**Kick-off: folding camera quadcopter**

We supply a large discount retail chain, which wants a small folding quadcopter with a camera for its gift season. Buyers are first-time pilots who fly at home, film a little and crash often. It is a cheap product, and the chain reopens the price every year, so part count and bench minutes matter as much as material. Plan for 100,000 a year.

What it must do:

- Fold by hand, with nothing taken off, into a carry case of 170 x 135 x 70 mm inside, blades included.
- Sweep no more than 320 x 320 mm in flight.
- Weigh no more than 190 g ready to fly.
- Fly for 0.16 hours on a charge from a 3.7 V pack, drawing 22 W in hover, and still climb at half charge.
- Let the user swap the battery without tools, pressing with no more than 6 N.
- Film in 720p to a phone and to a microSD card (15 x 11 x 1 mm) that the user can reach. The user sets the view by hand, from level to at least 50 degrees down.
- Obey our existing 2.4 GHz handset.
- Survive a fall of 1 m onto a wooden floor, and a 10 N sideways push at the end of an arm.
- Work in dry air from 5 to 35 °C.
- Come to no harm in motor or battery when a rotor is blocked.
- Let the user replace a broken blade with the small screwdriver in the box, without opening the body.

We are plastics moulders with a hand assembly line. Moving side cores make our tools dear and slow, so each one needs a good reason. We have no welding equipment on the line.

The designer's answer:

**What hover asks for**

1. **Mass budget: 161 g.** The power limit binds before the mass limit. Hover power grows with mass to the power 1.5, so a craft that takes 22 W at 161 g would take 28 W at 190 g.

2. **Four large, slow rotors, 137 mm across.** Their discs total 0.059 m². Lifting 1.58 N takes an ideal 1.58 × √(1.58 / (2 × 1.2 × 0.059)) = 5.3 W. Direct drive with 65 mm propellers would be simpler, but the ideal power becomes 5.3 × 137/65 = 11 W. With the same losses, that draws about 38 W.
   - The shafts stand 141 mm apart across the body and 152 mm along it, so neighbouring tips pass about 4 mm apart at the closest.
   - The swept outline is 278 x 289 mm. The blades pass about 4 mm over the shoulders that carry the arms.

3. **One 7:1 spur stage on an 8.5 x 20 mm coreless brushed motor.** Each rotor needs 1.3 W ideal. At an assumed rotor efficiency of 0.55 and 5,000 rpm, that is 4.6 mN m.
   - The motor gives 0.61 mN m per ampere above 0.21 A idle, and is good for 1.5 A lasting.
   - Through 7:1 at 90 %, hover takes 1.4 A. At 6:1 it would take 1.6 A, too much to last. Even 7:1 leaves only 0.1 A, on an assumed efficiency; if the measured current passes 1.5 A, the blades or the ratio must change.
   - The rotor has 5 mN m lasting and 6.8 mN m at a 2 A limit. Thrust follows torque, so the peak is about 1.5 times the weight.
   - Module 0.3 with 9 and 63 teeth puts the shafts 10.8 mm apart.
   - The rotor shaft runs in two sintered bronze bushes, 13.4 mm apart between centres. The tooth load is only 6.8/9.45 = 0.7 N, which doesn't justify ball bearings.

**Getting 137 mm rotors into the case**

4. **Arms that swing in one plane.** Arms folded under the body would stack a 35 mm pod on a 47 mm fuselage, which exceeds the 70 mm case. Instead each arm turns 126.5 degrees to lie beside the fuselage, front arms backward and rear arms forward. The pivots are 106 mm apart lengthwise and each arm reaches 52.1 mm, so folded pods clear each other by 1.8 mm. That fixes the arm at 38.5 mm from pivot to shaft.

5. **Hinged blades.** Rigid propellers, laid lengthwise to fit the case, would collide on the front and rear arms of one side. Each blade turns freely on a post 6.5 mm from the shaft; spinning throws it straight, and in a crash it swings away. Before folding, the user lays both blades back along the arm. The folded craft is then 153 x 119 x 63 mm.

6. **A stop and a sprung detent at each pivot.** The arm's root turns on a 5.8 mm post moulded in the chassis, and a screw up through the post ties the two shells together. The ends of the fork's slot are the stops.
   - An acetal plunger drops 0.8 mm into a notch in the root. Its spring gives 2.5 N/mm × 2.1 mm = 5.3 N. On a 105 degree notch at 7.1 mm radius, that presses the open arm on its stop with about 30 mN m, against the rotor's 6.8 mN m.
   - Each notch lies 2 degrees past its stop, which takes up the play.
   - A knock in the folding direction folds the arm. A push the other way lands on the stop, so ribs back the chassis wall there.

**Camera and battery**

7. **A hand-tilted camera barrel.** A motorised mount would cost mass and money for a view that is set before take-off. Two O-rings with a 1 mm cord, squeezed into 0.82 mm gaps, hold any angle from 0 to 60 degrees down. At 60 degrees the bezel is still 3.7 mm off the ground.

8. **The battery forms the rear half of the belly.** A loose pack behind a door would need two walls where one will do. Four hooks slide over ledges under the deck, and a sprung button carries a barb that hooks 0.9 mm deep behind a sill.
   - The button moves 1.4 mm and takes 0.95 N/mm × 4.8 mm = 4.6 N at full travel.
   - Two tabs stop the pack 0.4 mm before the connectors bottom.
   - The cell is a 1.1 Ah pouch, 30 x 48 x 8 mm, between foam pads. A polycarbonate sheet keeps the board's screws off it.
   - The rear feet are on the pack.

**Boards and leads**

9. **One flight board under the roof, one video board in the belly.** The flight board holds the 2.4 GHz receiver, sensors and four motor switches. A blocked motor would draw 3.7/0.41 = 9 A, so each has a 20 milliohm shunt; the controller must hold it to 2 A and cut all four within 0.2 s. The card socket isn't in the model yet; it is to face the battery bay and be reached with the pack out.

10. **Arm leads pass round the pivot.** Folding winds 4.6 mm × 2.21 rad = 10 mm of lead on the root's sleeve, so slack is left in the shoulder. Each arm ends in one four-way plug.

**How the pieces are made**

- **Shells, arms, hubs, camera housing and pack: injection-moulded ABS**, walls 1.0 to 1.1 mm, thicker in the hubs, mostly with 1 degree of draft. At this volume, steel moulds pay. The arm frames and covers take a heat-resistant ABS, as in the ordinary grade a motor could work loose on a hot day.
- **Side cores** are kept to the canopy's shoulder vents, the hub's cross hole and one screw hole in each camera cheek. They let in air, free the rotor with the body closed and hang the camera from the chassis. The battery's hooks and ledges have windows under or over them, so they need none.
- **Blades: moulded polypropylene**, which bends where ABS would crack.
- **Gears and detent plungers: moulded acetal**, which runs dry. Two acetal gears wear faster than an unlike pair, so a wear test must show whether the pinion needs another material.
- **Nose lens and smoked pod caps: moulded polycarbonate**, for the lamps behind them.
- **Rotor shafts: stainless steel 304**, cold-headed, ground and cross-drilled.
- **Springs** are wound from stainless wire; foam and the cell guard are die-cut.
- **Handed pieces:** arm frames, because of their notches, blades and camera cheeks. One cover and one cap fit all four arms.
- **Bought:** motors, bushes, LEDs, O-rings, camera module, cell, connectors, switch and 60 thread-forming screws.

**Assembly and service**

1. Press pinions on motors and gears on shafts.
2. Fit bushes, LED, motor and leads in each arm frame. Screw on the cover, put the shaft in from below and screw on the pod cap.
3. Close the camera round its module, add the O-rings and cheeks, and plug its ribbon into the video board. Slide both into the chassis, board first, and fit the battery plug.
4. Lay in the detents, set the arms on their posts, then fit the flight board, plugs, lamp board and lens.
5. Close the canopy with eight screws from below.
6. Close each hub and its cap round two blades. Slip on the rotors, each with one cross screw.
7. Build the pack, close it with four screws, as we can't weld it, and slide it in.

For a new blade, the user takes out the cross screw and then two hub screws. A new motor means opening the body, which I accept.

**Check against the brief**

| Target | Verdict |
|---|---|
| Case 170 x 135 x 70 mm | Met: 153 x 119 x 63 mm with blades laid back |
| Sweep 320 x 320 mm | Met: 278 x 289 mm |
| 190 g | Not shown yet: 161 g is a budget, and the masses of all pieces and board parts must still be added up; a few grams over would cost power first |
| 22 W in hover | To be tested. At 35,000 rpm, or 3,665 rad/s, a motor needs 0.00061 × 3,665 + 1.4 × 0.41 = 2.8 V. Switched fast enough to keep their current steady, the motors take 4 × 1.4 A × 2.8 V = 16 W; switching losses add about 1 W and electronics up to 2.2 W, which makes 19 W. With slow switching the motors would take 4 × 1.4 A × 3.7 V = 21 W, and the craft would run slightly over, at 23 W, with much hotter motors; so the controller must switch fast |
| 0.16 h | To be tested. 4.07 Wh / 19 W = 0.21 h, to an empty cell |
| Climb at half charge | To be tested. Thrust is then an estimated 1.2 times the weight, which is little |
| Battery swap, 6 N | To be tested. The spring takes 4.6 N at full travel, which leaves 1.4 N for friction. Pushing the pack home takes 4.1 N × tan 25° = 1.9 N at the barb before friction, plus the force of the plug's three contacts, which its maker must state; above 6 N in all, the connector must change |
| 720p, 50 degrees, card | Tilt met: 60 degrees. With the battery out, an opening 12 mm wide leads to the card's place; the socket must let the card stand out far enough to grip, and drawing it out by hand is to be tested. The camera gives 1280 x 720; the link to the phone is to be tested |
| 2.4 GHz handset | To be tested |
| 1 m fall | To be tested, with arms of the heat-resistant ABS, which is usually less tough |
| 10 N at an arm | To be tested. The open stop should give about 2 degrees |
| 5 to 35 °C | To be tested at both ends. At 5 °C the cell gives less voltage and plain polypropylene is near its brittle range, so the blades need an impact grade and the climb a cold trial. The motor can is estimated at 85 °C in 35 °C air, and a seat of ordinary ABS, good for about 80 °C, would fall 5 °C short. The arm frames and covers, which hold the can, are moulded in a heat-resistant ABS, good for about 100 °C, which leaves 100 - 85 = 15 °C; it weighs the same but costs more. The can's temperature in hover is still to be measured |
| Blocked rotor | To be tested; it depends on the controller's program |
| Blade change | Met: three screws, body closed |
| Price | Not costed, nor are the bench minutes counted yet; 23 moulded shapes and 60 screws are where to look first |

design.py (build123d, millimetres) builds the pieces and their assembly, and ends with product, the parts list, where each made piece names the folder of its shop programs. Its other words: bodies: what moves as one, the first standing still; joins: how the copies of a body hold; joints: a tree, each at 0 in the pose drawn; stops: copies that meet at the end of a range; couples: gears, screws, belts and cables; followers: pushed along until they touch; springs: their two ends; cables: drawn only; order: each copy with the way it comes from, and how far; show: about six seconds of the product at work; yearly: how many are made in a year; spec: the ratings, loads, sizes and flows of such a product; aside: pushed off its place meanwhile; drives: what moves each axis; tools: tool points with their payload; balances: it walks, flies, swims or balances. Part 1 of 3:

FILE: design.py
"""Folding camera quadcopter. The nose points to -y, and the origin lies on the floor amid the four rotors."""

import functools
import math

from build123d import *


# ---- Moulding and screws
WALL = 1.1  # shells and battery
THIN = 1.0  # arms, caps and camera
DRAFT, PIN_DRAFT, SHUT_DRAFT = 1.0, 0.6, 3.0
SMALL = dict(d=1.4, length=4, head=2.7, pilot=1.1, clear=1.6, sink=2.9, boss=3.4)  # thread-forming screws
LARGE = dict(d=1.7, length=6, head=3.2, pilot=1.3, clear=1.9, sink=3.5, boss=4.0)
FINE = dict(d=1.2, length=5, head=2.3, pilot=0.95, clear=1.25, sink=2.5)  # a hub's cross screw
TIP_ROOM = 0.55  # pilot hole under a screw's tip
GRIP, GLUE_GAP = 0.04, 0.08  # a side: the nip at a drafted slot's floor, and the room in a glued seat

# ---- Skeleton
PIVOT_X, PIVOT_Y = 39.5, 53
ARM, ARM_ANGLE = 38.5, 36.5  # pivot to rotor shaft; open arm against the x axis
FOLD = 90 + ARM_ANGLE
SEAM = 36.5  # parting of the shells and of the arms
CORNERS = {"front left": (1, -1), "front right": (-1, -1), "rear left": (1, 1), "rear right": (-1, 1)}
HUB_ANGLES = (27, 227, 180, 145)  # from +x
BLADE_SWINGS = ((50, 44), (76, 87), (-57, -57), (85, 88))  # from straight out

# ---- Body
FUSELAGE = [(-61, 24.7, 50.6), (-40, 24.7, 51.6), (-15, 24.6, 52), (30, 23.8, 50.6), (68, 22.8, 47.4)]  # y, half width, roof
BELLY_Z = 5.2
BELLY_RADII, ROOF_RADII = (165, 4.6, 100), (110, 2.5, 160)  # side, corner, crown
TAIL = [(4, 57.5, 12.5), (25, 65, 4.6), (SEAM, 65.5, 4.6), (SEAM + 1.5, 65.47, 4.6), (54, 62, 4.6)]  # z, y in the middle, fall over TAIL_HALF
TAIL_HALF = 27
BROW = [(-62, 47), (-50, 53)]  # slope from the nose up to the roof, y and z
SHOULDER = [(11.6, -64.4), (18, -67.7), (21.3, -67.3), (26.3, -66.3), (42.6, -63), (49.6, -51.6, 2.5), (20, -20.6)]
CHIN = [(12, -60.2), (18, -62.8), (21.3, -62.6)]  # where the first three corners lie on the underside
CHIN_Z = 33.2
LUG = [(20, 25.5), (48.2, 52.4, 2.5), (42, 61.4, 2.5)]
PLATE_Z, SHOULDER_TOP, LUG_TOP, TOP_BEVEL = 27.5, 48.6, 44.4, 1.0
CEILING_Z, CEILING_HALF, CEILING_FOOT = 30, 21.2, 23.2  # channel over the camera
MOUTH = [(-43.5, BELLY_Z), (-47.5, PLATE_Z)]  # front edge of the belly, y and z
BAY_TOP = 25
BAY = [(-8.5, BELLY_Z), (-3.5, BAY_TOP)]  # seam between belly and battery
BAY_CORNER, BAY_GAP = 3, 0.2
DECK_POCKET = [(22.9, -9), (21.1, 70)]  # between the skirts
FRONT_FOOT = ((-34, -16.5), (-33, -20.5), (-32.5, -21.8))  # from and to in y, at each level
REAR_FOOT = ((29.5, 49), (34.5, 47), (35.7, 46.5))
FOOT_LEVELS = ((9, 10.6, 19.8), (2.7, 12.2, 17.3), (0, 12.5, 16.7))  # z, inner and outer x
FOOT_BEVEL, EDGE_BEVEL = 1.2, 0.5
FOOT_RIB_Y, FOOT_RIB_Z, FOOT_RIB_PROUD = 41, 3.6, 0.45
MOUTH_RIBS = ((0, 0.2, 9.8), (2.6, 1.4, 9.2), (-2.6, 1.4, 9.2))  # under the camera: x, set back from the mouth, top
FRONT_LABEL, REAR_LABEL, LABEL_DEPTH = (10.3, -41, -11), (7.8, 24.5, 48.5), 0.2  # half width, from and to in y
NOSE_SCREW, TAIL_SCREW, BOSS_JOINT = (25.5, -62), (11, 58), 40.5  # tail screws and the height where the bosses meet
LENS_HALF, LENS_FLAT, LENS_CHEEK, LENS_TOP = 17, 4, 39.5, 43.6
VISOR, VISOR_TOP = [(4.5, -68.7), (12, -67.7), (LENS_HALF - 0.1, -67), (LENS_HALF - 0.1, -55)], 48.2  # over the lens
LENS_ROWS = [(SEAM - 1, (-64.3, -64.3, -67.1)), (LENS_TOP, (-68, -67.2, -66.9))]  # z; y at x = 0, 11.6 and the end
EAR_X, EAR_Y, EAR_Z = 19.4, (-65.7, -64.6), (40, 43)
STEP_X, STEP_Z = 21.2, 42  # the seam steps up beside the nose lens
VENT = [(19.8, 43, 0.8), (36, 43), (40.3, 44.9, 0.25), (19.8, 44.9, 0.8)]  # x and z
ROOF_VENTS, ROOF_VENT_Y, ROOF_VENT_PITCH = 5, (36, 48), 4
GUIDE_RIBS = (-16, 20)  # y of the ribs that locate the canopy

# ---- Fold
ARM_BOTTOM, ARM_TOP = 31, 40.6
FORK_GAP, SEAT_GAP = 0.3, 0.1
POST_D, POST_PLAY, POST_TOP, POST_SEAT_D, POST_RECESS = 5.8, 0.2, 39.8, 8.2, (5.8, 1.9)
SPIGOT_D, SPIGOT_PLAY, SPIGOT_Z = 3.4, 0.4, 37.3
ROOT_R, SLEEVE_D = 6.9, 7.8
NOTCH_ANGLE, NOTCH_R, NOTCH_PAST = 105, 0.8, 2  # each V lies 2 degrees past its stop, so that the detent presses the arm on it
NOSE_R, NOSE_AT, NOSE_LEAD = 1, 7.1, 0.6  # the detent plunger, 0.8 deep in its notch; this and its channel are measured inward from the pivot
PLUNGER_SIZE, PLUNGER_Z, PLUNGER_BODY, PLUNGER_PLAY, PLUNGER_STROKE = 4, 33.7, (8.9, 11.5), 0.15, (-0.4, 1)
CHANNEL_MOUTH, CHANNEL_END = 7.3, 18.1
DETENT_SPRING = dict(d=3.8, wire=0.5, coils=6, free=8.7, fitted=CHANNEL_END - PLUNGER_BODY[1])  # 5.3 to 7.3 N, which holds with about 75 mN m
STOP_RIB_R, STOP_RIB_END, STOP_RIB_GAP = ROOT_R + FORK_GAP, 2.7, 0.2  # behind each open stop: inner radius, where it ends beside the detent, and how far under the seam
WINDOW_X, WINDOW_END = 2, (5.65, 1.4)  # the leads' window in an arm's root, and the y and diameter of its round ends

# ---- Arm and pod, along x from the pivot
BEAM_HALF, BEAM_FACE, BEAM_BAND, BEAM_BLEND = 5.8, 4.9, 1.8, 0.7
MODULE, PINION_TEETH, GEAR_TEETH, SHIFT, BACKLASH = 0.3, 9, 63, 0.35, 0.08
PINION_TIP, GEAR_TIP = 1.72, 9.62  # shortened
RATIO = GEAR_TEETH / PINION_TEETH
MOTOR_X = ARM - MODULE * (PINION_TEETH + GEAR_TEETH) / 2  # the motor stands in the small lobe, a little toward the rotor
POD_R, LOBE_R, POD_TOP, TUBE_TOP, TUBE_TOP_R = 11.4, 7.7, 45.2, 51.4, 6.2
LOBE_X = ARM - POD_R  # the small lobe is centred on the large one's rim
CAP_TOP, CAP_COLLAR, CAP_R, CAP_BOTTOM, CAP_LOBE_BOTTOM, CAP_EDGE = 27, 25.3, 10.7, 16.6, 17.4, 2.4
DECK_Z, CAP_STEP_RISE = 29.4, 0.5  # the cap's inner step lies half a wall over its outer one, clear of the gear's teeth
POD_LUGS, LUG_D, LUG_BOTTOM, LUG_VALLEY = [(ARM + 10.9, s * 5.9) for s in (1, -1)], 5.2, 23.2, (ARM + 11.6, 0, 8)
CAP_POST, CAP_POST_D, CAP_POST_BOTTOM = (16.5, 0), 5.4, 21
COVER_SEAT = SEAM - 1.2  # of the cover's screws
BEAM_SCREWS, POD_SCREW = [(8.6, s * 3.2) for s in (1, -1)], (ARM + 7.2, 0)  # pod screw
DRAIN_X, DRAIN_D = 12, 1.8
TUBE_SLOT, TUBE_SLOT_Z, WIRE_SLOT, WIRE_SLOT_Z = 4, 45.4, 2.2, 47.5
WIRE_X = MOTOR_X - 5.7
MOTOR_D, MOTOR_L, MOTOR_SHAFT, MOTOR_E, MOTOR_NOSE = 8.5, 20, 1.0, 5, 3.0
MOTOR_Z, SOCKET_TOP, SOCKET_SLIT = DECK_Z + THIN, 37.5, 4.4
MOTOR_RIBS, MOTOR_RIB_Z, MOTOR_NIP = (45, 140, 220, 315), 44.9, 0.02  # they centre the can's upper end in the cover
BUSH_BORE, BUSH_D, BUSH_L, BUSH_PROUD, TOWER_D = 2, 4, 3, 0.3, 6.2
BUSH_Z = (DECK_Z - BUSH_PROUD, POD_TOP + BUSH_PROUD - BUSH_L)
END_PLAY, PRESS, KNURL_PRESS = 0.25, 0.05, 0.03  # the gear grips by the shaft's knurl
GEAR_Z, GEAR_FACE, GEAR_HUB_Z, GEAR_HUB_D = 26.4, 2.4, 24.9, 4.6
PINION_Z, PINION_FACE = 26, 3.3
SHAFT_D, SHAFT_TOP, SHAFT_HEAD = 1.96, 53.5, (3.2, 0.8)
SHAFT_FLAT, SHAFT_FLAT_Z, CROSS_Z, CROSS_SEAT, HUB_PLAY = 0.7, 48.5, 50.5, 2.3, 0.06
LED_X, LED_Z, LED_D, LED_FLANGE = MOTOR_X - 4.7, MOTOR_Z - 0.1, 3, (3.8, 1)  # it hangs through the deck, its flange under the motor's rim

# ---- Rotor
HINGE_R, HUB_W, HUB_Z, HUB_T, NECK_D = 6.5, 6.4, 55.5, 2.5, 5.6
HUB_SEAT = HUB_Z + HUB_T - 1.2
HUB_FOOT = POD_TOP + BUSH_PROUD + END_PLAY / 2
EYE_T, EYE_PLAY, HUB_POST_D, HUB_CAP_T = 2.4, 0.1, 3.2, 2.1
EYE_Z = HUB_Z + HUB_T + EYE_PLAY
HUB_CAP_Z = EYE_Z + EYE_T + EYE_PLAY
BLADE = [  # along the blade; leading and trailing edge across it; their heights; greatest thickness
    (2.0, 2.0, -2.0, 59.6, 59.0, 1.6), (3.4, 3.6, -3.3, 59.9, 58.7, 1.6), (5.5, 5.2, -5.0, 60.4, 57.9, 1.6), (9, 6.5, -7.5, 60.7, 56.7, 1.5),
    (14, 7.3, -10.6, 60.7, 54.7, 1.5), (18, 7.8, -12.8, 60.6, 53.2, 1.4), (22, 7.9, -13.4, 60.6, 52.9, 1.4), (30, 7.3, -11.9, 60.6, 53.8, 1.3),
    (38, 6.7, -10.1, 60.6, 55.2, 1.2), (46, 6.1, -8.4, 60.6, 56.5, 1.1), (54, 5.6, -6.7, 60.6, 57.6, 1.1), (62, 5.2, -5.3, 60.6, 58.4, 1.0)]
BLADE_SWING = (-98, 98)  # until an edge meets the hub
BLADE_TAIL, BLADE_CREST, BLADE_CAMBER, BLADE_TIP_R = 0.3, 0.25, 0.04, 2.5  # an aerofoil: round nose, thickest at a quarter of the chord, thin trailing edge
BLADE_WALL, BLADE_RUN_OUT = 0.8, 0.08  # it keeps the least wall that fills, up to this last share of the chord

# ---- Camera
CAMERA_Y, CAMERA_Z, TILT, TILT_RANGE = -52, 19.5, 50, 60
BARREL_R, BARREL_HALF, SNOUT_R, BEZEL_R, BEZEL_Z = 8.8, 10.1, 8.4, 6.9, 14.3
BEZEL_RINGS, BEZEL_STEP, PUPIL_R = (5.8, 4.7, 3.6, 2.6), 0.55, 1.8
MODULE_SEAT, MODULE_BASE, MODULE_BARREL = 11, 8.5, 6.5
TRUNNION_D, TRUNNION_END, RING_CORD, RING_GAP = 4, 13.4, 1, 0.82
STOP_LUG, STOP_LUG_T, STOP_LUG_END = (5, 7.5), 1.5, 12.6
CAMERA_SCREW_X, RIBBON_W, RIBBON_Y = 7.2, 12.5, -4.3
CHEEK = [(-40.6, CEILING_Z, 1.5), (-59.2, CEILING_Z), (-61.8, 28.6), (-62.7, 8.8, 10.3), (-40.6, 10.2, 1.5)]  # y and z
CHEEK_IN, CHEEK_OUT, CHEEK_BOSS, CHEEK_BOSS_H = 10.4, 14.6, 11, 1.5
WINDOW = [(-44.5, 5), (-44.5, 14), (-57, 27.6), (-67, 27.6), (-67, 5)]
CHEEK_SCREW_X, CROSS_SCREW, RIBBON_WINDOW = 12.3, (-43.3, 27.3), (8.8, 14, 24)

# ---- Boards
BOARD_T, BOARD_CORNER = 1.0, 1.5
FLIGHT_SIZE, FLIGHT_AT, FLIGHT_HOLES = (40, 48), (0, 5, 37.5), [(17, 0), (-17, 0), (0, 21)]
BARO_AT, SWITCH_AT, FLIGHT_BATTERY, FLIGHT_AERIAL = (-7.5, 1), (0, -10), [(14.5, -9.5), (9.5, -9.5)], (-6, 22)  # on the board
PLUG_OUT = 2  # how far a plug stands out of its socket
ARM_SOCKET_X, LEAD_SOCKET_X, VIDEO_SOCKET_X, SOCKET_PITCH, SOCKET_SIZE = 14.2, 5.2, -4.2, 2, (1.9, 7.6, 4.8)  # JST PH: more than its ways, depth, height
VIDEO_SIZE, VIDEO_AT, VIDEO_HOLES, VIDEO_RESTS = (38, 28), (0, -25.6, 13.4), [(-16, 11), (11, -11)], [(-17, -11), (17, 11)]
VIDEO_RIBBON, VIDEO_WIRES = (0, -10), [(-16.5, 6.5), (-16.5, 4), (-16.5, 1.5)]  # supply, ground, serial line
LAMP_SIZE, LAMP_Y, LAMP_WIRES = (36, 9), -59, [(1.5, 1.5), (-1.5, 1.5)]
PACK_BOARD_SIZE, PACK_BOARD_AT, PACK_BOARD_HOLES, CELL_PADS = (32, 20), (0, 12.8, 18.8), [(-11.5, -5.5), (6, 6.8)], [(12.5, 6), (-12, 6)]
BARO_H, FOAM_SIZE, FOAM_SQUEEZE, PAD_CORNER = 1, (5, 5, 3), 0.3, 1
FOAM_TOP = FLIGHT_AT[2] + BOARD_T + BARO_H + FOAM_SIZE[2] - FOAM_SQUEEZE
SWITCH_SIZE, SWITCH_LEVER, SWITCH_TRAVEL = (8.6, 4.4, 4.5), (2, 1.5, 4), 2
SLIDER_Z, SLIDER_FLANGE, SLIDER_KNOB, SLIDER_PLAY = (44, 49.5, 52.9), (11, 7, 1.0), (4.2, 3.6), 0.5
HOLDER_X, HOLDER_Y, HOLDER_TOP = (17, 19.4), (-64.45, -57.4), 41.5

# ---- Battery
BULKHEAD_Y, BULKHEAD_TOP, SILL_HALF, SILL_Z = -10, 26, 6, 7.9
RAILS, RAIL_X, RAIL_W, RAIL_PLAY = ((10, 22), (40, 52)), 15, 2.2, 0.2
LEAD_RUN, LEAD_SIDE, RAMP_RUN, RAMP_TIP = 3, 1.2, 1.4, 0.5  # the ends of rails and hooks taper aside, and ramp down to a thin tip
GUIDE_MOUTH, GUIDE_FLARE = (54, 58.5), 1.5  # the side guides open toward the tail
PACK_TOP = BAY_TOP - BAY_GAP
COVER_SEAM, COVER_CORNER = [(4, BELLY_Z), (6, 13)], 2
LID_FRONT, LID_HALF, LID_STOPS, GATE_FLAT = -8, 19.5, (18, 21), 0.5  # the flat keeps the gate's scar clear of the case
LID_SCREWS, LID_SEAT = [(19, 0.5), (17.9, 30)], 22.1  # into the case and into the cover
PACK_RIBS = (12, 42)  # y
BUTTON_Y, BUTTON, BUTTON_Z, LATCH_Z, LATCH_T, LATCH_TRAVEL = -2.8, (12, 4.4), 3.9, 8.1, 1.5, 1.4
BARB_Y, BARB_Z, TONGUE_HALF, STEM_D, STEM_TOP, SLEEVE_Z = (-15.3, -11.7), 7.0, 5.5, 2.6, 19.4, 15.9  # a ramp of 25 degrees; home, the barb is 0.5 past the sill
LATCH_TOP = LATCH_Z + LATCH_T
LATCH_SPRING = dict(d=3.8, wire=0.4, coils=6, free=9.7, fitted=SLEEVE_Z - LATCH_TOP)  # 3.2 to 4.6 N
CELL_SIZE, CELL_Y, CELL_Z, CELL_PLAY = (30, 48, 8), 28.5, 7.8, 0.3
CELL_RIBS, CELL_STOP = (9, 20, 50.5), (7, 13.5)  # y of the side ribs, x of the walls behind the cell
PAD_SIZE, PAD_SQUEEZE = (20, 46, 1), 0.25
GUARD_SIZE, GUARD_Y, GUARD_RIB_X = (30.6, 52, 0.5), 27, 7  # a hard sheet between the cell and the board
GUARD_Z = CELL_Z + CELL_SIZE[2] + PAD_SIZE[2] - PAD_SQUEEZE
PLUG_X, PLUG_SIZE, PLUG_FACE, PLUG_GAP, SOCKET_L, BLADE_PITCH = 12, (8, 3.8), -8.8, 0.4, 15, 2.5
PLUG_Z = PACK_BOARD_AT[2] + BOARD_T

ON_FLOOR = (Align.CENTER, Align.CENTER, Align.MIN)
FRONT = Plane.XZ  # x and z; offsets run toward the nose


# ---- Drafted shapes that the pieces are built from
def lean(height, draft=DRAFT):
    return abs(height) * math.tan(math.radians(draft))


def along(line, z):
    """The y of a slanted edge at the height z."""
    (y0, z0), (y1, z1) = line
    return y0 + (y1 - y0) * (z - z0) / (z1 - z0)


def both_sides(half):
    return [*half, *[(-p[0], *p[1:]) for p in reversed(half)]]


def pair(x, *rest):
    return [(x, *rest), (-x, *rest)]


def oblong(x0, x1, y0, y1, r=0):
    return [(x0, y0, r), (x1, y0, r), (x1, y1, r), (x0, y1, r)]


def inset(points, by):
    """An outline of corners (u, v) or (u, v, radius), moved inward."""
    flat = [Vector(*p[:2]) for p in points]
    turn = math.copysign(1, sum(a.cross(b).Z for a, b in zip(flat, flat[1:] + flat[:1])))
    moved = []
    for k, p in enumerate(flat):
        a, b = (p - flat[k - 1]).normalized(), (flat[(k + 1) % len(flat)] - p).normalized()
        q = p + Vector(-a.Y - b.Y, a.X + b.X) * (turn * by / (1 + a.dot(b)))
        r = points[k][2] if len(points[k]) > 2 else 0
        moved.append((q.X, q.Y, r and max(r - by * math.copysign(1, turn * a.cross(b).Z), 0.15)))
    return moved


def outline(points, level, plane=Plane.XY):
    flat, ends = [Vector(*p[:2], level) for p in points], []
    for k, p in enumerate(flat):
        a, b = (flat[k - 1] - p).normalized(), (flat[(k + 1) % len(flat)] - p).normalized()
        r, half = points[k][2] if len(points[k]) > 2 else 0, math.acos(a.dot(b)) / 2
        ends.append((p + a * (r / math.tan(half)), r and p + (a + b).normalized() * (r / math.sin(half) - r), p + b * (r / math.tan(half))))
    edges = []
    for (start, middle, end), following in zip(ends, ends[1:] + ends[:1]):
        if isinstance(middle, Vector):
            edges.append(Edge.make_three_point_arc(*map(plane.from_local_coords, (start, middle, end))))
        edges.append(Edge.make_line(*map(plane.from_local_coords, (end, following[0]))))
    return Wire(edges)


def stack(levels, plane=Plane.XY):
    """Straight faces from outline to outline."""
    return Solid.make_loft([outline(points, level, plane) for level, points in levels], ruled=True)


def prism(points, start, end, draft=DRAFT, plane=Plane.XY):
    """The outline holds at start; with a positive draft it shrinks toward end."""
    if not draft:
        return Solid.extrude(Face(outline(points, start, plane)), plane.z_dir * (end - start))
    return stack([(start, points), (end, inset(points, lean(end - start, draft)))], plane)


def peg(at, start, end, d, draft=DRAFT, plane=Plane.XY):
    """A round boss or core pin, d across at start."""
    base = Plane(plane.from_local_coords((*at, start)), x_dir=plane.x_dir, z_dir=plane.z_dir * math.copysign(1, end - start))
    if not draft:
        return Solid.make_cylinder(d / 2, abs(end - start), base)
    return Solid.make_cone(d / 2, d / 2 - lean(end - start, draft), abs(end - start), base)


def across(points, half=60):
    """A side profile (y, z), carried right across the body."""
    return prism(points, -half, half, 0, Plane.YZ)


def turned(profile, at=(0, 0)):
    """A profile (radius, z), turned about an upright axis."""
    return Pos(*at) * Solid.revolve(Face(outline(profile, 0, FRONT)), 360, Axis.Z)


def slab(z0, z1):
    return Solid.make_box(400, 400, z1 - z0, Plane((-200, -200, z0)))


def pilot(at, face, seat, screw, plane=Plane.XY):
    """The blind hole that a screw forms its thread in; its head bears at seat."""
    way = math.copysign(1, face - seat)
    return peg(at, face - way * 0.1, seat + way * (screw["length"] + TIP_ROOM), screw["pilot"], 0, plane)


def sunk(at, outside, seat, through, screw, plane=Plane.XY):
    """Counterbore and clearance hole."""
    return peg(at, seat, outside, screw["sink"], -PIN_DRAFT, plane) + peg(at, (seat + outside) / 2, through, screw["clear"], 0, plane)


def on_board(at, spot):
    return (at[0] + spot[0], at[1] + spot[1])


def mirrored(shapes):
    return [*shapes, *[s.mirror(Plane.YZ) for s in shapes]]


# ---- The body's skin
def hull_section(y, half, crown, radii, wall):
    """Two side arcs, two corners and a crown, from the seam up to the roof or down to the belly."""
    side, corner, top = radii
    way, tip = math.copysign(1, crown - SEAM), math.radians(DRAFT)
    a, b = Vector(half - side * math.cos(tip), -side * math.sin(tip)), Vector(0, abs(crown - SEAM) - top)
    span = (b - a).length
    run = ((side - corner) ** 2 - (top - corner) ** 2 + span**2) / (2 * span)
    ahead = (b - a) / span
    c = max((a + ahead * run + Vector(-ahead.Y, ahead.X) * (s * math.sqrt((side - corner) ** 2 - run**2)) for s in (1, -1)), key=lambda p: p.X + p.Y)
    foot = -1 if wall else 0
    first = (Vector(math.sqrt((side - wall) ** 2 - (foot - a.Y) ** 2), foot - a.Y)).normalized()
    second, third = (c - a).normalized(), (c - b).normalized()
    arcs = [[centre + v * (r - wall) for v in (u, (u + w).normalized(), w)] for centre, r, u, w in ((a, side, first, second), (c, corner, second, third))]
    flip = lambda p: Vector(-p.X, p.Y)
    arcs += [[arcs[1][2], b + Vector(0, top - wall), flip(arcs[1][2])], *[[flip(p) for p in reversed(arc)] for arc in reversed(arcs)]]
    place = lambda p: (p.X, y, SEAM + way * p.Y)
    return Wire([*[Edge.make_three_point_arc(*map(place, arc)) for arc in arcs], Edge.make_line(place(arcs[-1][2]), place(arcs[0][0]))])


def before_tail(wall):
    """All that lies ahead of the rounded, slanted tail."""
    rows = []
    for z, y, fall in TAIL:
        y -= wall * (1.3 if z < BAY_TOP else 1.05)
        ends = [(-TAIL_HALF, y - fall, z), (-TAIL_HALF, -80, z), (TAIL_HALF, -80, z), (TAIL_HALF, y - fall, z)]
        rows.append(Wire([*[Edge.make_line(p, q) for p, q in zip(ends, ends[1:])], Edge.make_three_point_arc(ends[3], (0, y, z), ends[0])]))
    return Solid.make_loft(rows, ruled=True)


@functools.cache
def belly(wall=0):
    return Solid.make_loft([hull_section(y, half, BELLY_Z, BELLY_RADII, wall) for y, half, _ in FUSELAGE]) & before_tail(wall)


@functools.cache
def roof(wall=0):
    hull = Solid.make_loft([hull_section(y, half, top, ROOF_RADII, wall) for y, half, top in FUSELAGE]) & before_tail(wall)
    (y0, z0), (y1, z1) = BROW
    return hull - across([(y0 + 2, 30), (y0 + 2, z0 + 1 - wall * 1.1), (y1, z1 - wall * 1.1), (y1, 60), (-80, 60), (-80, 30)])


def wing(half, face, wall, levels=()):
    """A shoulder or lug, right across the body, from the seam to its upper or lower face."""
    way, plan = math.copysign(1, face - SEAM), inset(both_sides(half), wall)
    start = SEAM - way * bool(wall)
    rows = [(start, inset(plan, -lean(start - SEAM)))]
    for z, points, bevel in levels or [(face, half, 0)]:
        z -= way * wall * (1 if z == face else 0.4)
        rows.append((z, inset(both_sides(points), wall + lean(z - SEAM) + bevel * (1 - wall / 2))))
    return stack(rows)


def ceiling_channel(wall):
    slope = (CEILING_FOOT - CEILING_HALF) / (CEILING_Z - PLATE_Z)
    profile = both_sides([(CEILING_FOOT + slope * 2, PLATE_Z - 2), (CEILING_HALF, CEILING_Z)])
    return prism(inset(profile, -wall), 45, 75, 0, FRONT)


def foot(spans, wall=0):
    rows = []
    for (z, x0, x1), (y0, y1) in zip(FOOT_LEVELS, spans):
        b = FOOT_BEVEL * (1 - wall / 3)
        x0, x1, y0, y1 = x0 + wall, x1 - wall, y0 + wall, y1 - wall
        rows.append((z + wall * (z == 0), [(x0, y0), (x1 - b, y0), (x1, y0 + b), (x1, y1 - b), (x1 - b, y1), (x0, y1)]))
    return stack(rows)


def label_recess(label):
    half, y0, y1 = label
    return prism(oblong(-half, half, y0, y1, 1.5), 0, 8.5, 0) - belly(LABEL_DEPTH)


def behind(line, corner, gap=0):
    """All that lies behind a slanted seam and under its upper end."""
    top = line[1][1]
    return across(inset([(along(line, -5), -5), (90, -5), (90, top), (*line[1], corner)], gap))


def tub():
    """The belly's open stretch between the camera's mouth and the battery."""
    return across([(along(MOUTH, 0), 0), (along(BAY, 0), 0), (along(BAY, 45), 45), (along(MOUTH, 45), 45)])


@functools.cache
def chassis_room(wall):
    shoulder = wing(SHOULDER, PLATE_Z, wall, [(CHIN_Z, SHOULDER, 0), (PLATE_Z, CHIN + SHOULDER[3:], 0)]) - (ceiling_channel(wall) - tub())
    under_deck = slab(0, PLATE_Z + wall) - tub()
    nose = prism(oblong(-40, 40, -80, -46), 0, 45, 0) - tub()
    return (belly(wall) - under_deck - nose) + shoulder + wing(LUG, PLATE_Z, wall) + mirrored([foot(FRONT_FOOT, wall)])


@functools.cache
def canopy_room(wall):
    """With no wall, the canopy's outside."""
    wings = [wing(plan, top, wall, [(top - 1.5 * TOP_BEVEL, plan, 0), (top, plan, TOP_BEVEL)]) for plan, top in ((SHOULDER, SHOULDER_TOP), (VISOR, VISOR_TOP), (LUG, LUG_TOP))]
    return roof(wall) + wings


def pivots():
    return [(sx * PIVOT_X, sy * PIVOT_Y) for sx, sy in CORNERS.values()]


def fork_slots(face):
    """What the four arms sweep, from the seam to just past their upper or lower face; the slot's two ends are their stops."""
    c, s, half = math.cos(math.radians(ARM_ANGLE)), math.sin(math.radians(ARM_ANGLE)), BEAM_HALF + 0.01
    height = abs(face - SEAM)
    end = height + FORK_GAP
    flank = half - (BEAM_HALF - BEAM_FACE - lean(height, SHUT_DRAFT)) * (end - BEAM_BAND) / (height - BEAM_BAND)
    front, rear = [(-0.5, half), (end, half)], [(-0.5, half), (BEAM_BAND, half), (end, flank)]  # the rear open stops bear on the beam's whole flank

    def level(sx, sy, depth, stop):
        swept = [(-half, -22), (18, -22), (18 * c - stop * s, 18 * s + stop * c), (-stop * s, stop * c), (-half, 0)]
        plan = [(sx * (PIVOT_X + x), sy * (PIVOT_Y + y)) for x, y in swept]
        return (SEAM + depth * (face - SEAM) / height, inset(plan, math.copysign(lean(depth, SHUT_DRAFT), depth)))

    return [stack([level(sx, sy, *row) for row in (rear if sy > 0 else front)]) for sx, sy in CORNERS.values()]


def nose_steps(gap=0):
    """The chassis's front wall rises past the seam on each side of the lens."""
    rise = (LENS_CHEEK - SEAM) / (LENS_HALF - LENS_FLAT)
    side = [(LENS_FLAT - 0.5 / rise, SEAM - 0.5), (STEP_X + 0.35, SEAM - 0.5), (STEP_X, STEP_Z), (LENS_HALF + 0.25, STEP_Z), (LENS_HALF + 0.1, LENS_CHEEK)]
    return mirrored([prism(inset(side, -gap), 62, 70, 0, FRONT)])


def shell_screws():
    return pair(*NOSE_SCREW) + pair(*TAIL_SCREW)


def chassis_holes():
    """Holes that are formed from below."""
    holes = [sunk(at, PLATE_Z - 1, SPIGOT_Z - WALL, SPIGOT_Z + 0.2, LARGE) + peg(at, PLATE_Z + POST_RECESS[1], PLATE_Z - 1, POST_RECESS[0], -DRAFT) for at in pivots()]
    return holes + [sunk(at, PLATE_Z - 1, BOSS_JOINT - WALL, BOSS_JOINT + 0.2, LARGE) for at in shell_screws()]


def rail(y0, y1):
    """A ledge for one of the battery's hooks; its rear end tapers aside."""
    edge = RAIL_X - RAIL_W
    return prism([(edge, y0), (RAIL_X + WALL / 2, y0), (RAIL_X + WALL / 2, y1), (edge + LEAD_SIDE, y1), (edge, y1 - LEAD_RUN)], BAY_TOP, BAY_TOP + WALL, 0)


def rail_guide(floor):
    """The wall that carries both ledges of a side, and centres the hooks before they reach them."""
    face = [(RAIL_X, RAILS[0][0]), (RAIL_X, GUIDE_MOUTH[0]), (RAIL_X + GUIDE_FLARE, GUIDE_MOUTH[1])]
    return prism(face + [(x + WALL, y) for x, y in reversed(face)], BAY_TOP, floor, 0)


def rail_windows():
    """Open over each ledge; their floors form the ramps that lift the hooks."""
    top, windows = BAY_TOP + WALL, []
    for y0, y1 in RAILS:
        shaft = prism(inset(oblong(RAIL_X - RAIL_W - 0.2, RAIL_X, y0 - 0.3, y1 + 0.3), lean(WALL, SHUT_DRAFT)), BAY_TOP, PLATE_Z + 2, -SHUT_DRAFT)
        windows.append(shaft & across([(y0 - 1, top), (y1 - RAMP_RUN, top), (y1, BAY_TOP + RAMP_TIP), (y1 + 1, BAY_TOP + RAMP_TIP), (y1 + 1, SEAM), (y0 - 1, SEAM)]))
    return mirrored(windows)


def by_pivot(sx, sy, near, far, half):
    """An oblong that runs inward from a pivot."""
    return oblong(*sorted((sx * (PIVOT_X - near), sx * (PIVOT_X - far))), sy * PIVOT_Y - half, sy * PIVOT_Y + half)


def detent_channel(sx, sy, floor):
    """Guides the plunger and its spring on a rib, and stops the plunger while the arm is out."""
    half, shoulder = PLUNGER_SIZE / 2 + PLUNGER_PLAY, PLUNGER_BODY[0] + PLUNGER_STROKE[0]
    top, bed, sink = PLUNGER_Z + half, PLUNGER_Z - half, lean(PLUNGER_SIZE, PIN_DRAFT)
    walls = prism(by_pivot(sx, sy, CHANNEL_MOUTH, CHANNEL_END + THIN + sink, half + THIN + sink), top, floor, -PIN_DRAFT)
    room = prism(by_pivot(sx, sy, shoulder, CHANNEL_END + sink / 2, half + sink / 2), top, floor, PIN_DRAFT)
    mouth = prism(by_pivot(sx, sy, CHANNEL_MOUTH - 1, shoulder + 1, NOSE_R + PLUNGER_PLAY + sink / 2), top, floor, PIN_DRAFT)
    return walls - room - mouth + prism(by_pivot(sx, sy, CHANNEL_MOUTH + 0.1, CHANNEL_END + 0.3, THIN / 2), bed, floor, -PIN_DRAFT)


def stop_rib(sx, sy, floor):
    """Backs the end of the wall that stops the open arm, and curves round the arm's root to the detent's channel; the fork's slot trims it."""
    x, y, c, s = sx * PIVOT_X, sy * PIVOT_Y, math.cos(math.radians(ARM_ANGLE)), math.sin(math.radians(ARM_ANGLE))
    top, reach = SEAM - STOP_RIB_GAP, 2 * ROOT_R
    flank = [(x + sx * (u * c - v * s), y + sy * (u * s + v * c)) for u, v, _ in oblong(0, reach, BEAM_FACE - FORK_GAP, BEAM_HALF + THIN)]
    quarter = [(x + sx * u, y + sy * v) for u, v, _ in oblong(-reach, 0, STOP_RIB_END, reach)]
    ring = peg((x, y), top, floor, 2 * (STOP_RIB_R + THIN), -PIN_DRAFT) & prism(quarter, top, floor, -PIN_DRAFT)
    return ring + prism(flank, top, floor, -PIN_DRAFT) - peg((x, y), top, floor, 2 * STOP_RIB_R, PIN_DRAFT)


def make_chassis():
    floor, inside = PLATE_Z + WALL / 2, chassis_room(WALL / 2)
    with BuildPart() as chassis:
        add(belly() - across([(along(MOUTH, 0), 0), (along(MOUTH, 45), 45), (-80, 45), (-80, 0)]))
        add(wing(SHOULDER, PLATE_Z, 0, [(CHIN_Z, SHOULDER, 0), (PLATE_Z + EDGE_BEVEL, CHIN + SHOULDER[3:], 0), (PLATE_Z, CHIN + SHOULDER[3:], EDGE_BEVEL)]))
        add(wing(LUG, PLATE_Z, 0, [(PLATE_Z + EDGE_BEVEL, LUG, 0), (PLATE_Z, LUG, EDGE_BEVEL)]))
        add(mirrored([foot(FRONT_FOOT)]))
        add(ceiling_channel(0) - tub(), mode=Mode.SUBTRACT)
        add(behind(BAY, BAY_CORNER), mode=Mode.SUBTRACT)
        add(prism(both_sides(DECK_POCKET), PLATE_Z, BAY_TOP - 5, -DRAFT) - tub(), mode=Mode.SUBTRACT)
        add(label_recess(FRONT_LABEL), mode=Mode.SUBTRACT)
        add(chassis_room(WALL), mode=Mode.SUBTRACT)
        add([stop_rib(sx, sy, floor) & inside for sx, sy in CORNERS.values()])
        add(fork_slots(ARM_BOTTOM), mode=Mode.SUBTRACT)
        front_wall = wing(SHOULDER, SHOULDER_TOP, 0) - prism(inset(both_sides(SHOULDER), WALL), SEAM, SHOULDER_TOP + 1, -DRAFT)
        add([front_wall & step for step in nose_steps()])
        for at in pivots():  # fold posts
            add(peg(at, ARM_BOTTOM - SEAT_GAP, floor, POST_SEAT_D, -DRAFT))
            add(peg(at, floor, POST_TOP, POST_D + 0.04, PIN_DRAFT))
            chamfer(chassis.edges(Select.LAST).filter_by(GeomType.CIRCLE).sort_by(Axis.Z)[-1], 0.3)
            add(peg(at, SPIGOT_Z, POST_TOP + 1, SPIGOT_D + SPIGOT_PLAY, 0), mode=Mode.SUBTRACT)
        add([detent_channel(sx, sy, floor) & inside for sx, sy in CORNERS.values()])
        add([peg(at, BOSS_JOINT, floor, LARGE["sink"] + 2 * THIN, -DRAFT) & (inside + slab(SEAM, 50)) for at in shell_screws()])
        add([web & inside for web in mirrored([prism(oblong(NOSE_SCREW[0] - 2, NOSE_SCREW[0] + 2, NOSE_SCREW[1] - 5, NOSE_SCREW[1]), SEAM - 0.2, floor, -DRAFT)])])
        # bulkhead with the latch's sill, the way for the memory card and the seat of the battery plug
        add(prism(oblong(-30, 30, BULKHEAD_Y - THIN, BULKHEAD_Y), BULKHEAD_TOP, BELLY_Z, -0.52) & inside)
        add(prism(oblong(-SILL_HALF, SILL_HALF, BULKHEAD_Y - 2, BULKHEAD_Y + 1), SILL_Z, BULKHEAD_TOP + 1, -PIN_DRAFT), mode=Mode.SUBTRACT)
        add(prism(inset(oblong(PLUG_X - PLUG_SIZE[0] / 2, PLUG_X + PLUG_SIZE[0] / 2, BULKHEAD_Y - 2, BULKHEAD_Y + 1), -GLUE_GAP), PLUG_Z, BULKHEAD_TOP + 1, -PIN_DRAFT), mode=Mode.SUBTRACT)
        add(mirrored([rail_guide(floor), *[rail(*span) for span in RAILS]]))  # the battery hangs on these
        add(rail_windows(), mode=Mode.SUBTRACT)
        add([prism(oblong(x - 0.6, x + 0.6, MOUTH[0][0] + back, MOUTH[0][0] + 3.5), top, BELLY_Z + WALL / 2, -DRAFT) & inside for x, back, top in MOUTH_RIBS])
        for at, holes, screw in ((FLIGHT_AT, FLIGHT_HOLES, SMALL), (VIDEO_AT, VIDEO_HOLES, SMALL)):  # board bosses
            for spot in holes:
                add(peg(on_board(at, spot), at[2], BELLY_Z, screw["boss"], -DRAFT) & inside)
                add(pilot(on_board(at, spot), at[2], at[2] + BOARD_T, screw), mode=Mode.SUBTRACT)
        add([peg(on_board(VIDEO_AT, spot), VIDEO_AT[2], BELLY_Z, 1.8, -DRAFT) & inside for spot in VIDEO_RESTS])
        holder = prism(oblong(*HOLDER_X, *HOLDER_Y), HOLDER_TOP, floor, -PIN_DRAFT) & (inside + slab(SEAM, 50))  # backs the lens and takes the lamp board
        add(mirrored([holder - prism(inset(oblong(0, LAMP_SIZE[0] / 2 + 0.15, LAMP_Y - BOARD_T, LAMP_Y), GRIP), SEAM, HOLDER_TOP + 1, -PIN_DRAFT)]))
        for y in GUIDE_RIBS:
            rib = prism(oblong(21.6, 26, y - 0.45, y + 0.45), SEAM + 2, BELLY_Z, -PIN_DRAFT)
            add(mirrored([rib & (inside & slab(0, SEAM)), rib & roof(WALL + 0.08)]))
        add([peg(at, CEILING_Z - 1, CEILING_Z + 2, SMALL["clear"], 0) for at in pair(CHEEK_SCREW_X, CAMERA_Y)], mode=Mode.SUBTRACT)
        add(chassis_holes(), mode=Mode.SUBTRACT)
    return chassis.part


def vents():
    return mirrored([prism(VENT, 60, 110, -PIN_DRAFT / 4, FRONT)])


def lens_window():
    return prism(both_sides([(LENS_HALF + 0.7, SEAM - 1), (LENS_HALF + 0.1, LENS_TOP)]), 62.5, 70, 0, FRONT)


def roof_openings():
    """The slider's slot and the air outlets."""
    x, y = on_board(FLIGHT_AT, SWITCH_AT)
    long, wide = SLIDER_KNOB[0] + SWITCH_TRAVEL + 2 * SLIDER_PLAY, SLIDER_KNOB[1] + 2 * SLIDER_PLAY
    slots = [oblong(x - wide / 2, x + wide / 2, y - long / 2, y + long / 2, 0.6)]
    slots += [oblong(u - 0.7, u + 0.7, *ROOF_VENT_Y, 0.6) for u in [(k - (ROOF_VENTS - 1) / 2) * ROOF_VENT_PITCH for k in range(ROOF_VENTS)]]
    return [prism(slot, 46, 55, 0) for slot in slots]


def make_canopy():
    inside = canopy_room(WALL / 2)
    with BuildPart() as canopy:
        add(canopy_room(0))
        add(canopy_room(WALL), mode=Mode.SUBTRACT)
        add(fork_slots(ARM_TOP), mode=Mode.SUBTRACT)
        add([lens_window(), *nose_steps(0.1)], mode=Mode.SUBTRACT)
        add(vents(), mode=Mode.SUBTRACT)
        add(roof_openings(), mode=Mode.SUBTRACT)
        for at in pivots():  # seat of the arm, and the spigot that enters the fold post
            add((peg(at, ARM_TOP + SEAT_GAP, 53, POST_SEAT_D, -DRAFT) - peg(at, ARM_TOP, 53, POST_SEAT_D - 2 * THIN)) & inside)
            add(peg(at, SPIGOT_Z, 53, SPIGOT_D, -DRAFT) & inside)
            add(pilot(at, SPIGOT_Z, SPIGOT_Z - WALL, LARGE), mode=Mode.SUBTRACT)
        for sx, sy in CORNERS.values():  # keep the detents in their channels
            keeper = by_pivot(sx, sy, PLUNGER_BODY[0] + 0.8, CHANNEL_END - 0.5, THIN / 2)
            add(prism(keeper, PLUNGER_Z + PLUNGER_SIZE / 2 + PLUNGER_PLAY, 53, -PIN_DRAFT) & (inside + slab(0, SEAM)))
        for at in shell_screws():
            add(peg(at, BOSS_JOINT, 53, LARGE["boss"], -DRAFT) & inside)
            add(pilot(at, BOSS_JOINT, BOSS_JOINT - WALL, LARGE), mode=Mode.SUBTRACT)
        add([prism(oblong(x - 0.5, x + 0.5, LAMP_Y - 1.5, LAMP_Y + 1.5), SEAM + LAMP_SIZE[1] + 0.15, 53, -DRAFT) & inside for x in (-14, 14)])  # keep the lamp board down
        at = on_board(FLIGHT_AT, BARO_AT)  # this post carries the foam and presses it on the barometer
        add((peg(at, FOAM_TOP, 53, FOAM_SIZE[0], -PIN_DRAFT) - peg(at, FOAM_TOP, 53, FOAM_SIZE[0] - 1.8, PIN_DRAFT)) & inside)
    return canopy.part


def lens_plate(front, back):
    """The faceted pane, between two distances behind its face."""
    rows = []
    for z, ys in LENS_ROWS:
        face = [(-LENS_HALF - 1, ys[2]), (-SHOULDER[0][0], ys[1]), (0, ys[0] - 0.01), (SHOULDER[0][0], ys[1]), (LENS_HALF + 1, ys[2])]
        rows.append((z, [(x, y + front) for x, y in face] + [(x, y + back) for x, y in reversed(face)]))
    return stack(rows)


def lens_edge():
    return both_sides([(LENS_FLAT, SEAM + 0.03), (LENS_HALF, LENS_CHEEK + 0.03), (LENS_HALF, LENS_TOP - 0.05)])


def make_nose_lens():
    with BuildPart() as lens:
        add(lens_plate(0, 1.2) & prism(lens_edge(), 60, 70, 0, FRONT))
        ear = [(LENS_HALF - 1.4, -66.5), (LENS_HALF, -66.5), (LENS_HALF, EAR_Y[0]), (EAR_X, EAR_Y[0]), (EAR_X, EAR_Y[1]), (LENS_HALF - 1.4, EAR_Y[1])]
        add(mirrored([prism(ear, *EAR_Z, 0)]))
    return lens.part


# ---- Arm
def beam(face, wall):
    """Half of the eight-sided beam, from the seam to its upper or lower face."""
    way = math.copysign(1, face - SEAM)
    start = SEAM - way * bool(wall)
    side = [(BEAM_HALF - wall + lean(start - SEAM, SHUT_DRAFT), start), (BEAM_HALF - wall - lean(BEAM_BAND, SHUT_DRAFT), SEAM + way * BEAM_BAND), (BEAM_FACE - wall * 0.8, face - way * wall)]
    return prism(both_sides(side), 0, LOBE_X, 0, Plane.YZ)


def drum(x, r, face, wall, edge=0):
    """A round lobe from the seam to its upper or lower face."""
    way = math.copysign(1, face - SEAM)
    start, end = SEAM - way * bool(wall), face - way * wall
    return turned([(0, start), (r - wall + lean(start - SEAM), start), (r - wall - lean(end - SEAM), end, edge and max(edge - wall, 0.3)), (0, end)], (x, 0))


@functools.cache
def frame_room(wall):
    lobes = [drum(x, r, MOTOR_Z - THIN, wall) for x, r in ((ARM, POD_R), (LOBE_X, LOBE_R))]
    return beam(ARM_BOTTOM, wall) + [drum(0, ROOT_R, ARM_BOTTOM, wall), *lobes]


@functools.cache
def cover_room(wall):
    """With no wall, the cover's outside."""
    start = SEAM - bool(wall)
    tube = turned([(0, start), (LOBE_R - wall + lean(start - SEAM), start), (LOBE_R - wall - lean(POD_TOP + 1 - SEAM), POD_TOP + 1 - wall / 4), (TUBE_TOP_R - wall * 0.9, TUBE_TOP - wall * 0.92), (0, TUBE_TOP - wall * 0.92)], (LOBE_X, 0))
    neck = beam(ARM_TOP, wall) + tube if wall else blended(beam(ARM_TOP, 0), tube)
    return neck + [drum(0, ROOT_R, ARM_TOP, wall), drum(ARM, POD_R, POD_TOP, wall, 1.5)]


def pod_lugs(start, end, d):
    """The two screw lugs on the pod's outer side, which blend into the valley between them."""
    (x, y), r, valley = POD_LUGS[0], d / 2, LUG_VALLEY[0]
    flank = math.atan2(y, x - valley) - math.asin(r / math.hypot(y, x - valley))
    side = [(ARM + 5.5, y + r), (valley + (y + r) / math.tan(flank), y + r, r)]
    return prism([*side, LUG_VALLEY, *[(p[0], -p[1], *p[2:]) for p in reversed(side)]], start, end)


def blended(bar, lobe):
    """Half of the beam, run into the motor's lobe with a fillet."""
    both = bar + lobe
    on_lobe = lambda p: abs(math.hypot(p.X - LOBE_X, p.Y) - LOBE_R + lean(p.Z - SEAM)) < 0.01
    return both.fillet(BEAM_BLEND, [e for e in both.edges() if on_lobe(p := e @ 0.5) and p.X < LOBE_X and 0.1 < abs(p.Z - SEAM) < SEAM - ARM_BOTTOM + 0.1 and abs(p.Y) < BEAM_HALF])


def post_web(start, end):
    return [peg(CAP_POST, start, end, CAP_POST_D), prism(oblong(CAP_POST[0], LOBE_X - LOBE_R + 1, -1.8, 1.8), start, end)]


def cap_screws():
    return [*POD_LUGS, CAP_POST]


def cover_screws():
    return [*BEAM_SCREWS, POD_SCREW]


def notch_angles():
    """Open and folded; between them the plunger rides on the plain root."""
    return [180 - ARM_ANGLE - NOTCH_PAST, 180 - ARM_ANGLE + FOLD + NOTCH_PAST]


def frame_holes():
    """Holes that are formed from below."""
    holes = [sunk(at, CAP_TOP + 1 if at == POD_SCREW else ARM_BOTTOM - 1, COVER_SEAT, SEAM + 0.2, SMALL) for at in cover_screws()]
    holes += [pilot(at, CAP_TOP, CAP_TOP - THIN, SMALL) for at in cap_screws()]
    return [*holes, bush_seat(DECK_Z, BUSH_Z[0] + BUSH_L) + peg((ARM, 0), DECK_Z, BUSH_Z[1], 3.3, PIN_DRAFT)]


def bush_seat(mouth, floor):
    way, r = math.copysign(1, floor - mouth), (BUSH_D - PRESS) / 2
    return turned([(0, mouth - way), (r + 0.25, mouth - way), (r + 0.25, mouth), (r, mouth + way * 0.3), (r, floor), (0, floor)], (ARM, 0))


def lug_cores():
    return [peg(at, SEAM + 1, CAP_TOP + 4.6, 2.6, PIN_DRAFT) for at in POD_LUGS]


def root_bore(start, end):
    way, r = math.copysign(1, end - start), (POST_D + POST_PLAY) / 2
    return turned([(0, start - way), (r + 0.3, start - way), (r + 0.3, start), (r, start + way * 0.3), (r + lean(end - start, PIN_DRAFT), end + way * 0.3), (0, end + way * 0.3)])


def root_notches():
    """With the arm on its stop, the plunger's nose bears on one flank of the V."""
    half, past, reach = math.radians(NOTCH_ANGLE / 2), math.radians(NOTCH_PAST), ROOT_R + 1
    apex = NOSE_AT * math.cos(past) - (NOSE_R + NOSE_AT * math.sin(past) * math.cos(half)) / math.sin(half)
    vee = [(apex, 0, NOTCH_R), *[(reach, s * (reach - apex) * math.tan(half)) for s in (-1, 1)]]
    top, nose = SEAM + 0.1, PLUNGER_Z + PLUNGER_SIZE / 2 - NOSE_LEAD
    return [Rot(0, 0, angle) * prism(inset(vee, lean(top - nose, PIN_DRAFT)), top, ARM_BOTTOM - 1, -PIN_DRAFT) for angle in notch_angles()]


def lamp_seat():
    """Open from above, so that the LED drops in with its lead and plug on it."""
    at, ledge = (LED_X, 0), LED_Z - LED_FLANGE[1]
    return [peg(at, ledge, SOCKET_TOP + 1, LED_FLANGE[0] + 2 * GLUE_GAP, -PIN_DRAFT), peg(at, ledge + 0.5, CAP_TOP + 0.5, LED_D + 2 * GLUE_GAP, 0),
            prism(oblong(LED_X, MOTOR_X, -1.2, 1.2), MOTOR_Z + 0.5, CAP_TOP + 0.5, 0)]

@functools.cache
def make_arm_frame():
    """Of the rear left and the front right arm."""
    inside = frame_room(THIN / 2)
    with BuildPart() as frame:
        add([blended(beam(ARM_BOTTOM, 0), drum(LOBE_X, LOBE_R, CAP_TOP, 0)), drum(0, ROOT_R, ARM_BOTTOM, 0), drum(ARM, POD_R, CAP_TOP, 0)])
        add(pod_lugs(SEAM, CAP_TOP, LUG_D + 0.2))
        add(post_web(ARM_BOTTOM + THIN / 2, CAP_TOP))
        add(frame_room(THIN), mode=Mode.SUBTRACT)
        add([peg((x, 0), DECK_Z, CAP_TOP - 1, 2 * (r - THIN - 0.2), -DRAFT) for x, r in ((ARM, POD_R), (LOBE_X, LOBE_R))], mode=Mode.SUBTRACT)  # gear room
        add(lug_cores(), mode=Mode.SUBTRACT)
        add(peg((0, 0), SEAM, ARM_BOTTOM + THIN / 2, SLEEVE_D + 0.1, -PIN_DRAFT))
        add([Rot(0, 0, angle) * prism([(3.4, -1), (ROOT_R, -2.8), (ROOT_R, 2.8), (3.4, 1)], SEAM, ARM_BOTTOM, -PIN_DRAFT) & inside for angle in notch_angles()])  # backs each notch
        add([peg(at, SEAM, DECK_Z, SMALL["sink"] + 1.8, -PIN_DRAFT) & inside for at in cover_screws()])
        add(prism(oblong(POD_SCREW[0], ARM + POD_R, -1.8, 1.8), SEAM, DECK_Z, -PIN_DRAFT) & inside)
        add(peg((ARM, 0), POD_TOP, MOTOR_Z - THIN / 2, TOWER_D, -PIN_DRAFT))  # bearing tower
        add([prism(oblong(ARM - 0.45, ARM + 0.45, s * 2.5, s * POD_R), SEAM - 0.3, DECK_Z, -PIN_DRAFT) & inside for s in (1, -1)])
        add(peg((MOTOR_X, 0), SOCKET_TOP, MOTOR_Z - THIN / 2, MOTOR_D + 1.7, -PIN_DRAFT))  # split motor socket, tied to the lobe's wall
        add(prism(oblong(MOTOR_X - 0.45, MOTOR_X + 0.45, -LOBE_R, LOBE_R), SEAM - 0.3, DECK_Z, -PIN_DRAFT) & inside)
        add(peg((LED_X, 0), MOTOR_Z - THIN / 2, LED_Z - LED_FLANGE[1] - THIN, LED_FLANGE[0] + 1.7))  # the lamp's ledge
        add(turned([(0, MOTOR_Z), (MOTOR_D / 2 - PRESS, MOTOR_Z), (MOTOR_D / 2 - PRESS + lean(SOCKET_TOP - MOTOR_Z, PIN_DRAFT), SOCKET_TOP - 0.3), (MOTOR_D / 2 + 0.3, SOCKET_TOP), (0, SOCKET_TOP)], (MOTOR_X, 0)), mode=Mode.SUBTRACT)
        add(prism(oblong(MOTOR_X - 5.4, MOTOR_X, -SOCKET_SLIT / 2, SOCKET_SLIT / 2), MOTOR_Z, SOCKET_TOP + 1, -PIN_DRAFT), mode=Mode.SUBTRACT)
        for x, d in ((MOTOR_X, 2 * PINION_TIP + 0.5), (DRAIN_X, DRAIN_D)):
            add(peg((x, 0), CAP_TOP + 0.5, ARM_BOTTOM + THIN + 0.5, d, 0), mode=Mode.SUBTRACT)
        add(lamp_seat(), mode=Mode.SUBTRACT)
        add([root_bore(ARM_BOTTOM, SEAM), bush_seat(POD_TOP, BUSH_Z[1]), *root_notches(), *frame_holes()], mode=Mode.SUBTRACT)
    return frame.part


def make_arm_frame_mirrored():
    with BuildPart() as frame:
        add(make_arm_frame().mirror(Plane.XZ))
    return frame.part


def wire_window():
    """The leads leave the root here, clear of both its ends at every angle of the fold."""
    return prism(oblong(-9, WINDOW_X, -8, 8), SEAM - 0.5, ARM_TOP - THIN - 0.2, SHUT_DRAFT)


def motor_rib(angle):
    """It leads the can in and nips its upper end."""
    top, nip = MOTOR_Z + MOTOR_L, MOTOR_D / 2 - MOTOR_NIP
    face = lambda z, lead=0: (z, inset(oblong(nip + lead, LOBE_R + 1, -0.5, 0.5), lean(top - z, PIN_DRAFT)))
    return Pos(MOTOR_X, 0) * Rot(0, 0, angle) * stack([face(MOTOR_RIB_Z, 0.5), face(MOTOR_RIB_Z + 1), face(TUBE_TOP)])


def tube_slots():
    return [prism(oblong(LOBE_X - TUBE_SLOT / 2, LOBE_X + TUBE_SLOT / 2, -9, 9), TUBE_SLOT_Z, TUBE_TOP + 1, -SHUT_DRAFT),
            prism(oblong(LOBE_X - 9, LOBE_X, -WIRE_SLOT / 2, WIRE_SLOT / 2), WIRE_SLOT_Z, TUBE_TOP + 1, -SHUT_DRAFT)]


def make_arm_cover():
    inside = cover_room(THIN / 2)
    with BuildPart() as cover:
        add(cover_room(0))
        add(cover_room(THIN), mode=Mode.SUBTRACT)
        add(wire_window(), mode=Mode.SUBTRACT)
        add([peg((WINDOW_X, s * WINDOW_END[0]), SEAM, ARM_TOP - THIN / 2, WINDOW_END[1], -PIN_DRAFT) for s in (1, -1)])
        add([motor_rib(angle) & inside for angle in MOTOR_RIBS])
        add(peg((0, 0), SEAM, ARM_TOP - THIN / 2, SLEEVE_D + 0.1, -PIN_DRAFT))
        add([peg(at, SEAM, POD_TOP, SMALL["boss"], -PIN_DRAFT) & inside for at in cover_screws()])
        add([prism(oblong(x - 1.3, x + 1.3, y, 2 * y), SEAM, ARM_TOP, -PIN_DRAFT) & inside for x, y in BEAM_SCREWS])
        add(tube_slots(), mode=Mode.SUBTRACT)
        add(peg((LOBE_X, 0), TUBE_TOP - 2, TUBE_TOP + 1, MOTOR_D - 1.7, 0), mode=Mode.SUBTRACT)  # the lip that is left keeps the motor down
        add(peg((ARM, 0), POD_TOP - 2, POD_TOP + 1, TOWER_D + 0.15, 0), mode=Mode.SUBTRACT)
        add([root_bore(ARM_TOP, SEAM), *[pilot(at, SEAM, COVER_SEAT, SMALL) for at in cover_screws()]], mode=Mode.SUBTRACT)
    return cover.part


@functools.cache
def cap_room(wall):
    """With no wall, the cap's outside."""
    top, rim = CAP_TOP + bool(wall), POD_R - lean(SEAM - CAP_TOP) - wall
    large = [(0, top), (rim, top), (rim - 0.04, CAP_COLLAR + wall * CAP_STEP_RISE), (CAP_R - wall, CAP_COLLAR - 0.3 + wall * CAP_STEP_RISE), (CAP_R - wall - 0.2, CAP_BOTTOM + wall, CAP_EDGE - wall), (0, CAP_BOTTOM + wall)]
    rim = LOBE_R - lean(SEAM - CAP_TOP) - wall
    small = [(0, top), (rim, top), (rim - 0.2, CAP_LOBE_BOTTOM + wall, CAP_EDGE - wall), (0, CAP_LOBE_BOTTOM + wall)]
    return turned(large, (ARM, 0)) + turned(small, (LOBE_X, 0))


def cap_holes():
    return [sunk(at, CAP_POST_BOTTOM - 1 if at == CAP_POST else LUG_BOTTOM - 1, CAP_TOP - THIN, CAP_TOP + 0.2, SMALL) for at in cap_screws()]


def make_pod_cap():
    with BuildPart() as cap:
        add(cap_room(0))
        add([pod_lugs(CAP_TOP, LUG_BOTTOM, LUG_D), *post_web(CAP_TOP, CAP_POST_BOTTOM)])
        add(cap_room(WALL), mode=Mode.SUBTRACT)
        add(cap_holes(), mode=Mode.SUBTRACT)
    return cap.part


def make_detent_plunger():
    """Drawn round the pivot of the rear left arm; it fits either way up."""
    shoulder, back = PLUNGER_BODY
    tip, half = NOSE_AT - NOSE_R, PLUNGER_SIZE / 2
    with BuildPart() as plunger:
        with BuildSketch():
            with Locations((-(tip + back) / 2, 0)):
                SlotOverall(back - tip, 2 * NOSE_R)
        extrude(amount=half, both=True)
        lead_in = [(-back, -half), (-tip - NOSE_LEAD, -half), (-tip, NOSE_LEAD - half), (-tip, half - NOSE_LEAD), (-tip - NOSE_LEAD, half), (-back, half)]
        add(prism(lead_in, -half, half, 0, FRONT), mode=Mode.INTERSECT)
        add(prism(oblong(-half, half, -half, half, 0.3), -shoulder, -back, 0, Plane.YZ))
        add(peg((0, 0), -back, -back - 1.5, DETENT_SPRING["d"] - 2 * DETENT_SPRING["wire"] - 0.4, 5, Plane.YZ))
    return plunger.part


def coil(spring):
    """The room that a coil spring takes at its fitted length."""
    with BuildPart() as tube:
        Cylinder(spring["d"] / 2, spring["fitted"], align=ON_FLOOR)
        Hole(spring["d"] / 2 - spring["wire"])
    return tube.part


def make_detent_spring():
    return coil(DETENT_SPRING)


# ---- Drive
def toothed(teeth, shift, tip):
    """An involute outline, 20 degrees, with a tooth on +x."""
    pitch, angle = MODULE * teeth / 2, math.radians(20)
    base, root = pitch * math.cos(angle), pitch - MODULE * (1.25 - shift)
    involute = lambda r: math.tan(a := math.acos(min(base / r, 1))) - a
    half = lambda r: (MODULE * (math.pi / 2 + 2 * shift * math.tan(angle)) - BACKLASH / 2) / (2 * pitch) + involute(pitch) - involute(r)
    low, edges = max(base, root), []
    for k in range(teeth):
        spot = lambda r, s, n=k: Vector(r, 0).rotate(Axis.Z, math.degrees(2 * math.pi * n / teeth + s * half(r)))
        flank = [low + (tip - low) * (i / 4) ** 1.5 for i in range(5)]
        edges += [Edge.make_spline([spot(r, s) for r in flank]) for s in (-1, 1)]
        edges += [Edge.make_line(spot(tip, -1), spot(tip, 1)), Edge.make_line(spot(root, 1), spot(root, -1, k + 1))]
        edges += [Edge.make_line(spot(root, s), spot(low, s)) for s in (-1, 1) if low > root]
    return Face(Wire(edges))


def make_main_gear():
    top = BUSH_Z[0] - END_PLAY / 2
    with BuildPart() as gear:
        extrude(Pos(0, 0, GEAR_Z) * toothed(GEAR_TEETH, -SHIFT, GEAR_TIP), amount=GEAR_FACE, dir=(0, 0, 1))
        add(peg((0, 0), GEAR_Z, GEAR_Z + GEAR_FACE - THIN, 15.6, 0), mode=Mode.SUBTRACT)
        add(peg((0, 0), top, GEAR_HUB_Z, GEAR_HUB_D))
        with PolarLocations(5.1, 6):
            Hole(1.5)
        r = (SHAFT_D - KNURL_PRESS) / 2
        add(turned([(0, GEAR_HUB_Z), (r + 0.3, GEAR_HUB_Z), (r, GEAR_HUB_Z + 0.3), (r, top), (0, top)]), mode=Mode.SUBTRACT)
    return gear.part


def make_pinion():
    r, top = (MOTOR_SHAFT - PRESS) / 2, PINION_Z + PINION_FACE
    with BuildPart() as pinion:
        extrude(Pos(0, 0, PINION_Z) * toothed(PINION_TEETH, SHIFT, PINION_TIP), amount=PINION_FACE, dir=(0, 0, 1))
        add(turned([(0, PINION_Z), (r, PINION_Z), (r, top - 0.3), (r + 0.3, top), (0, top)]), mode=Mode.SUBTRACT)
    return pinion.part
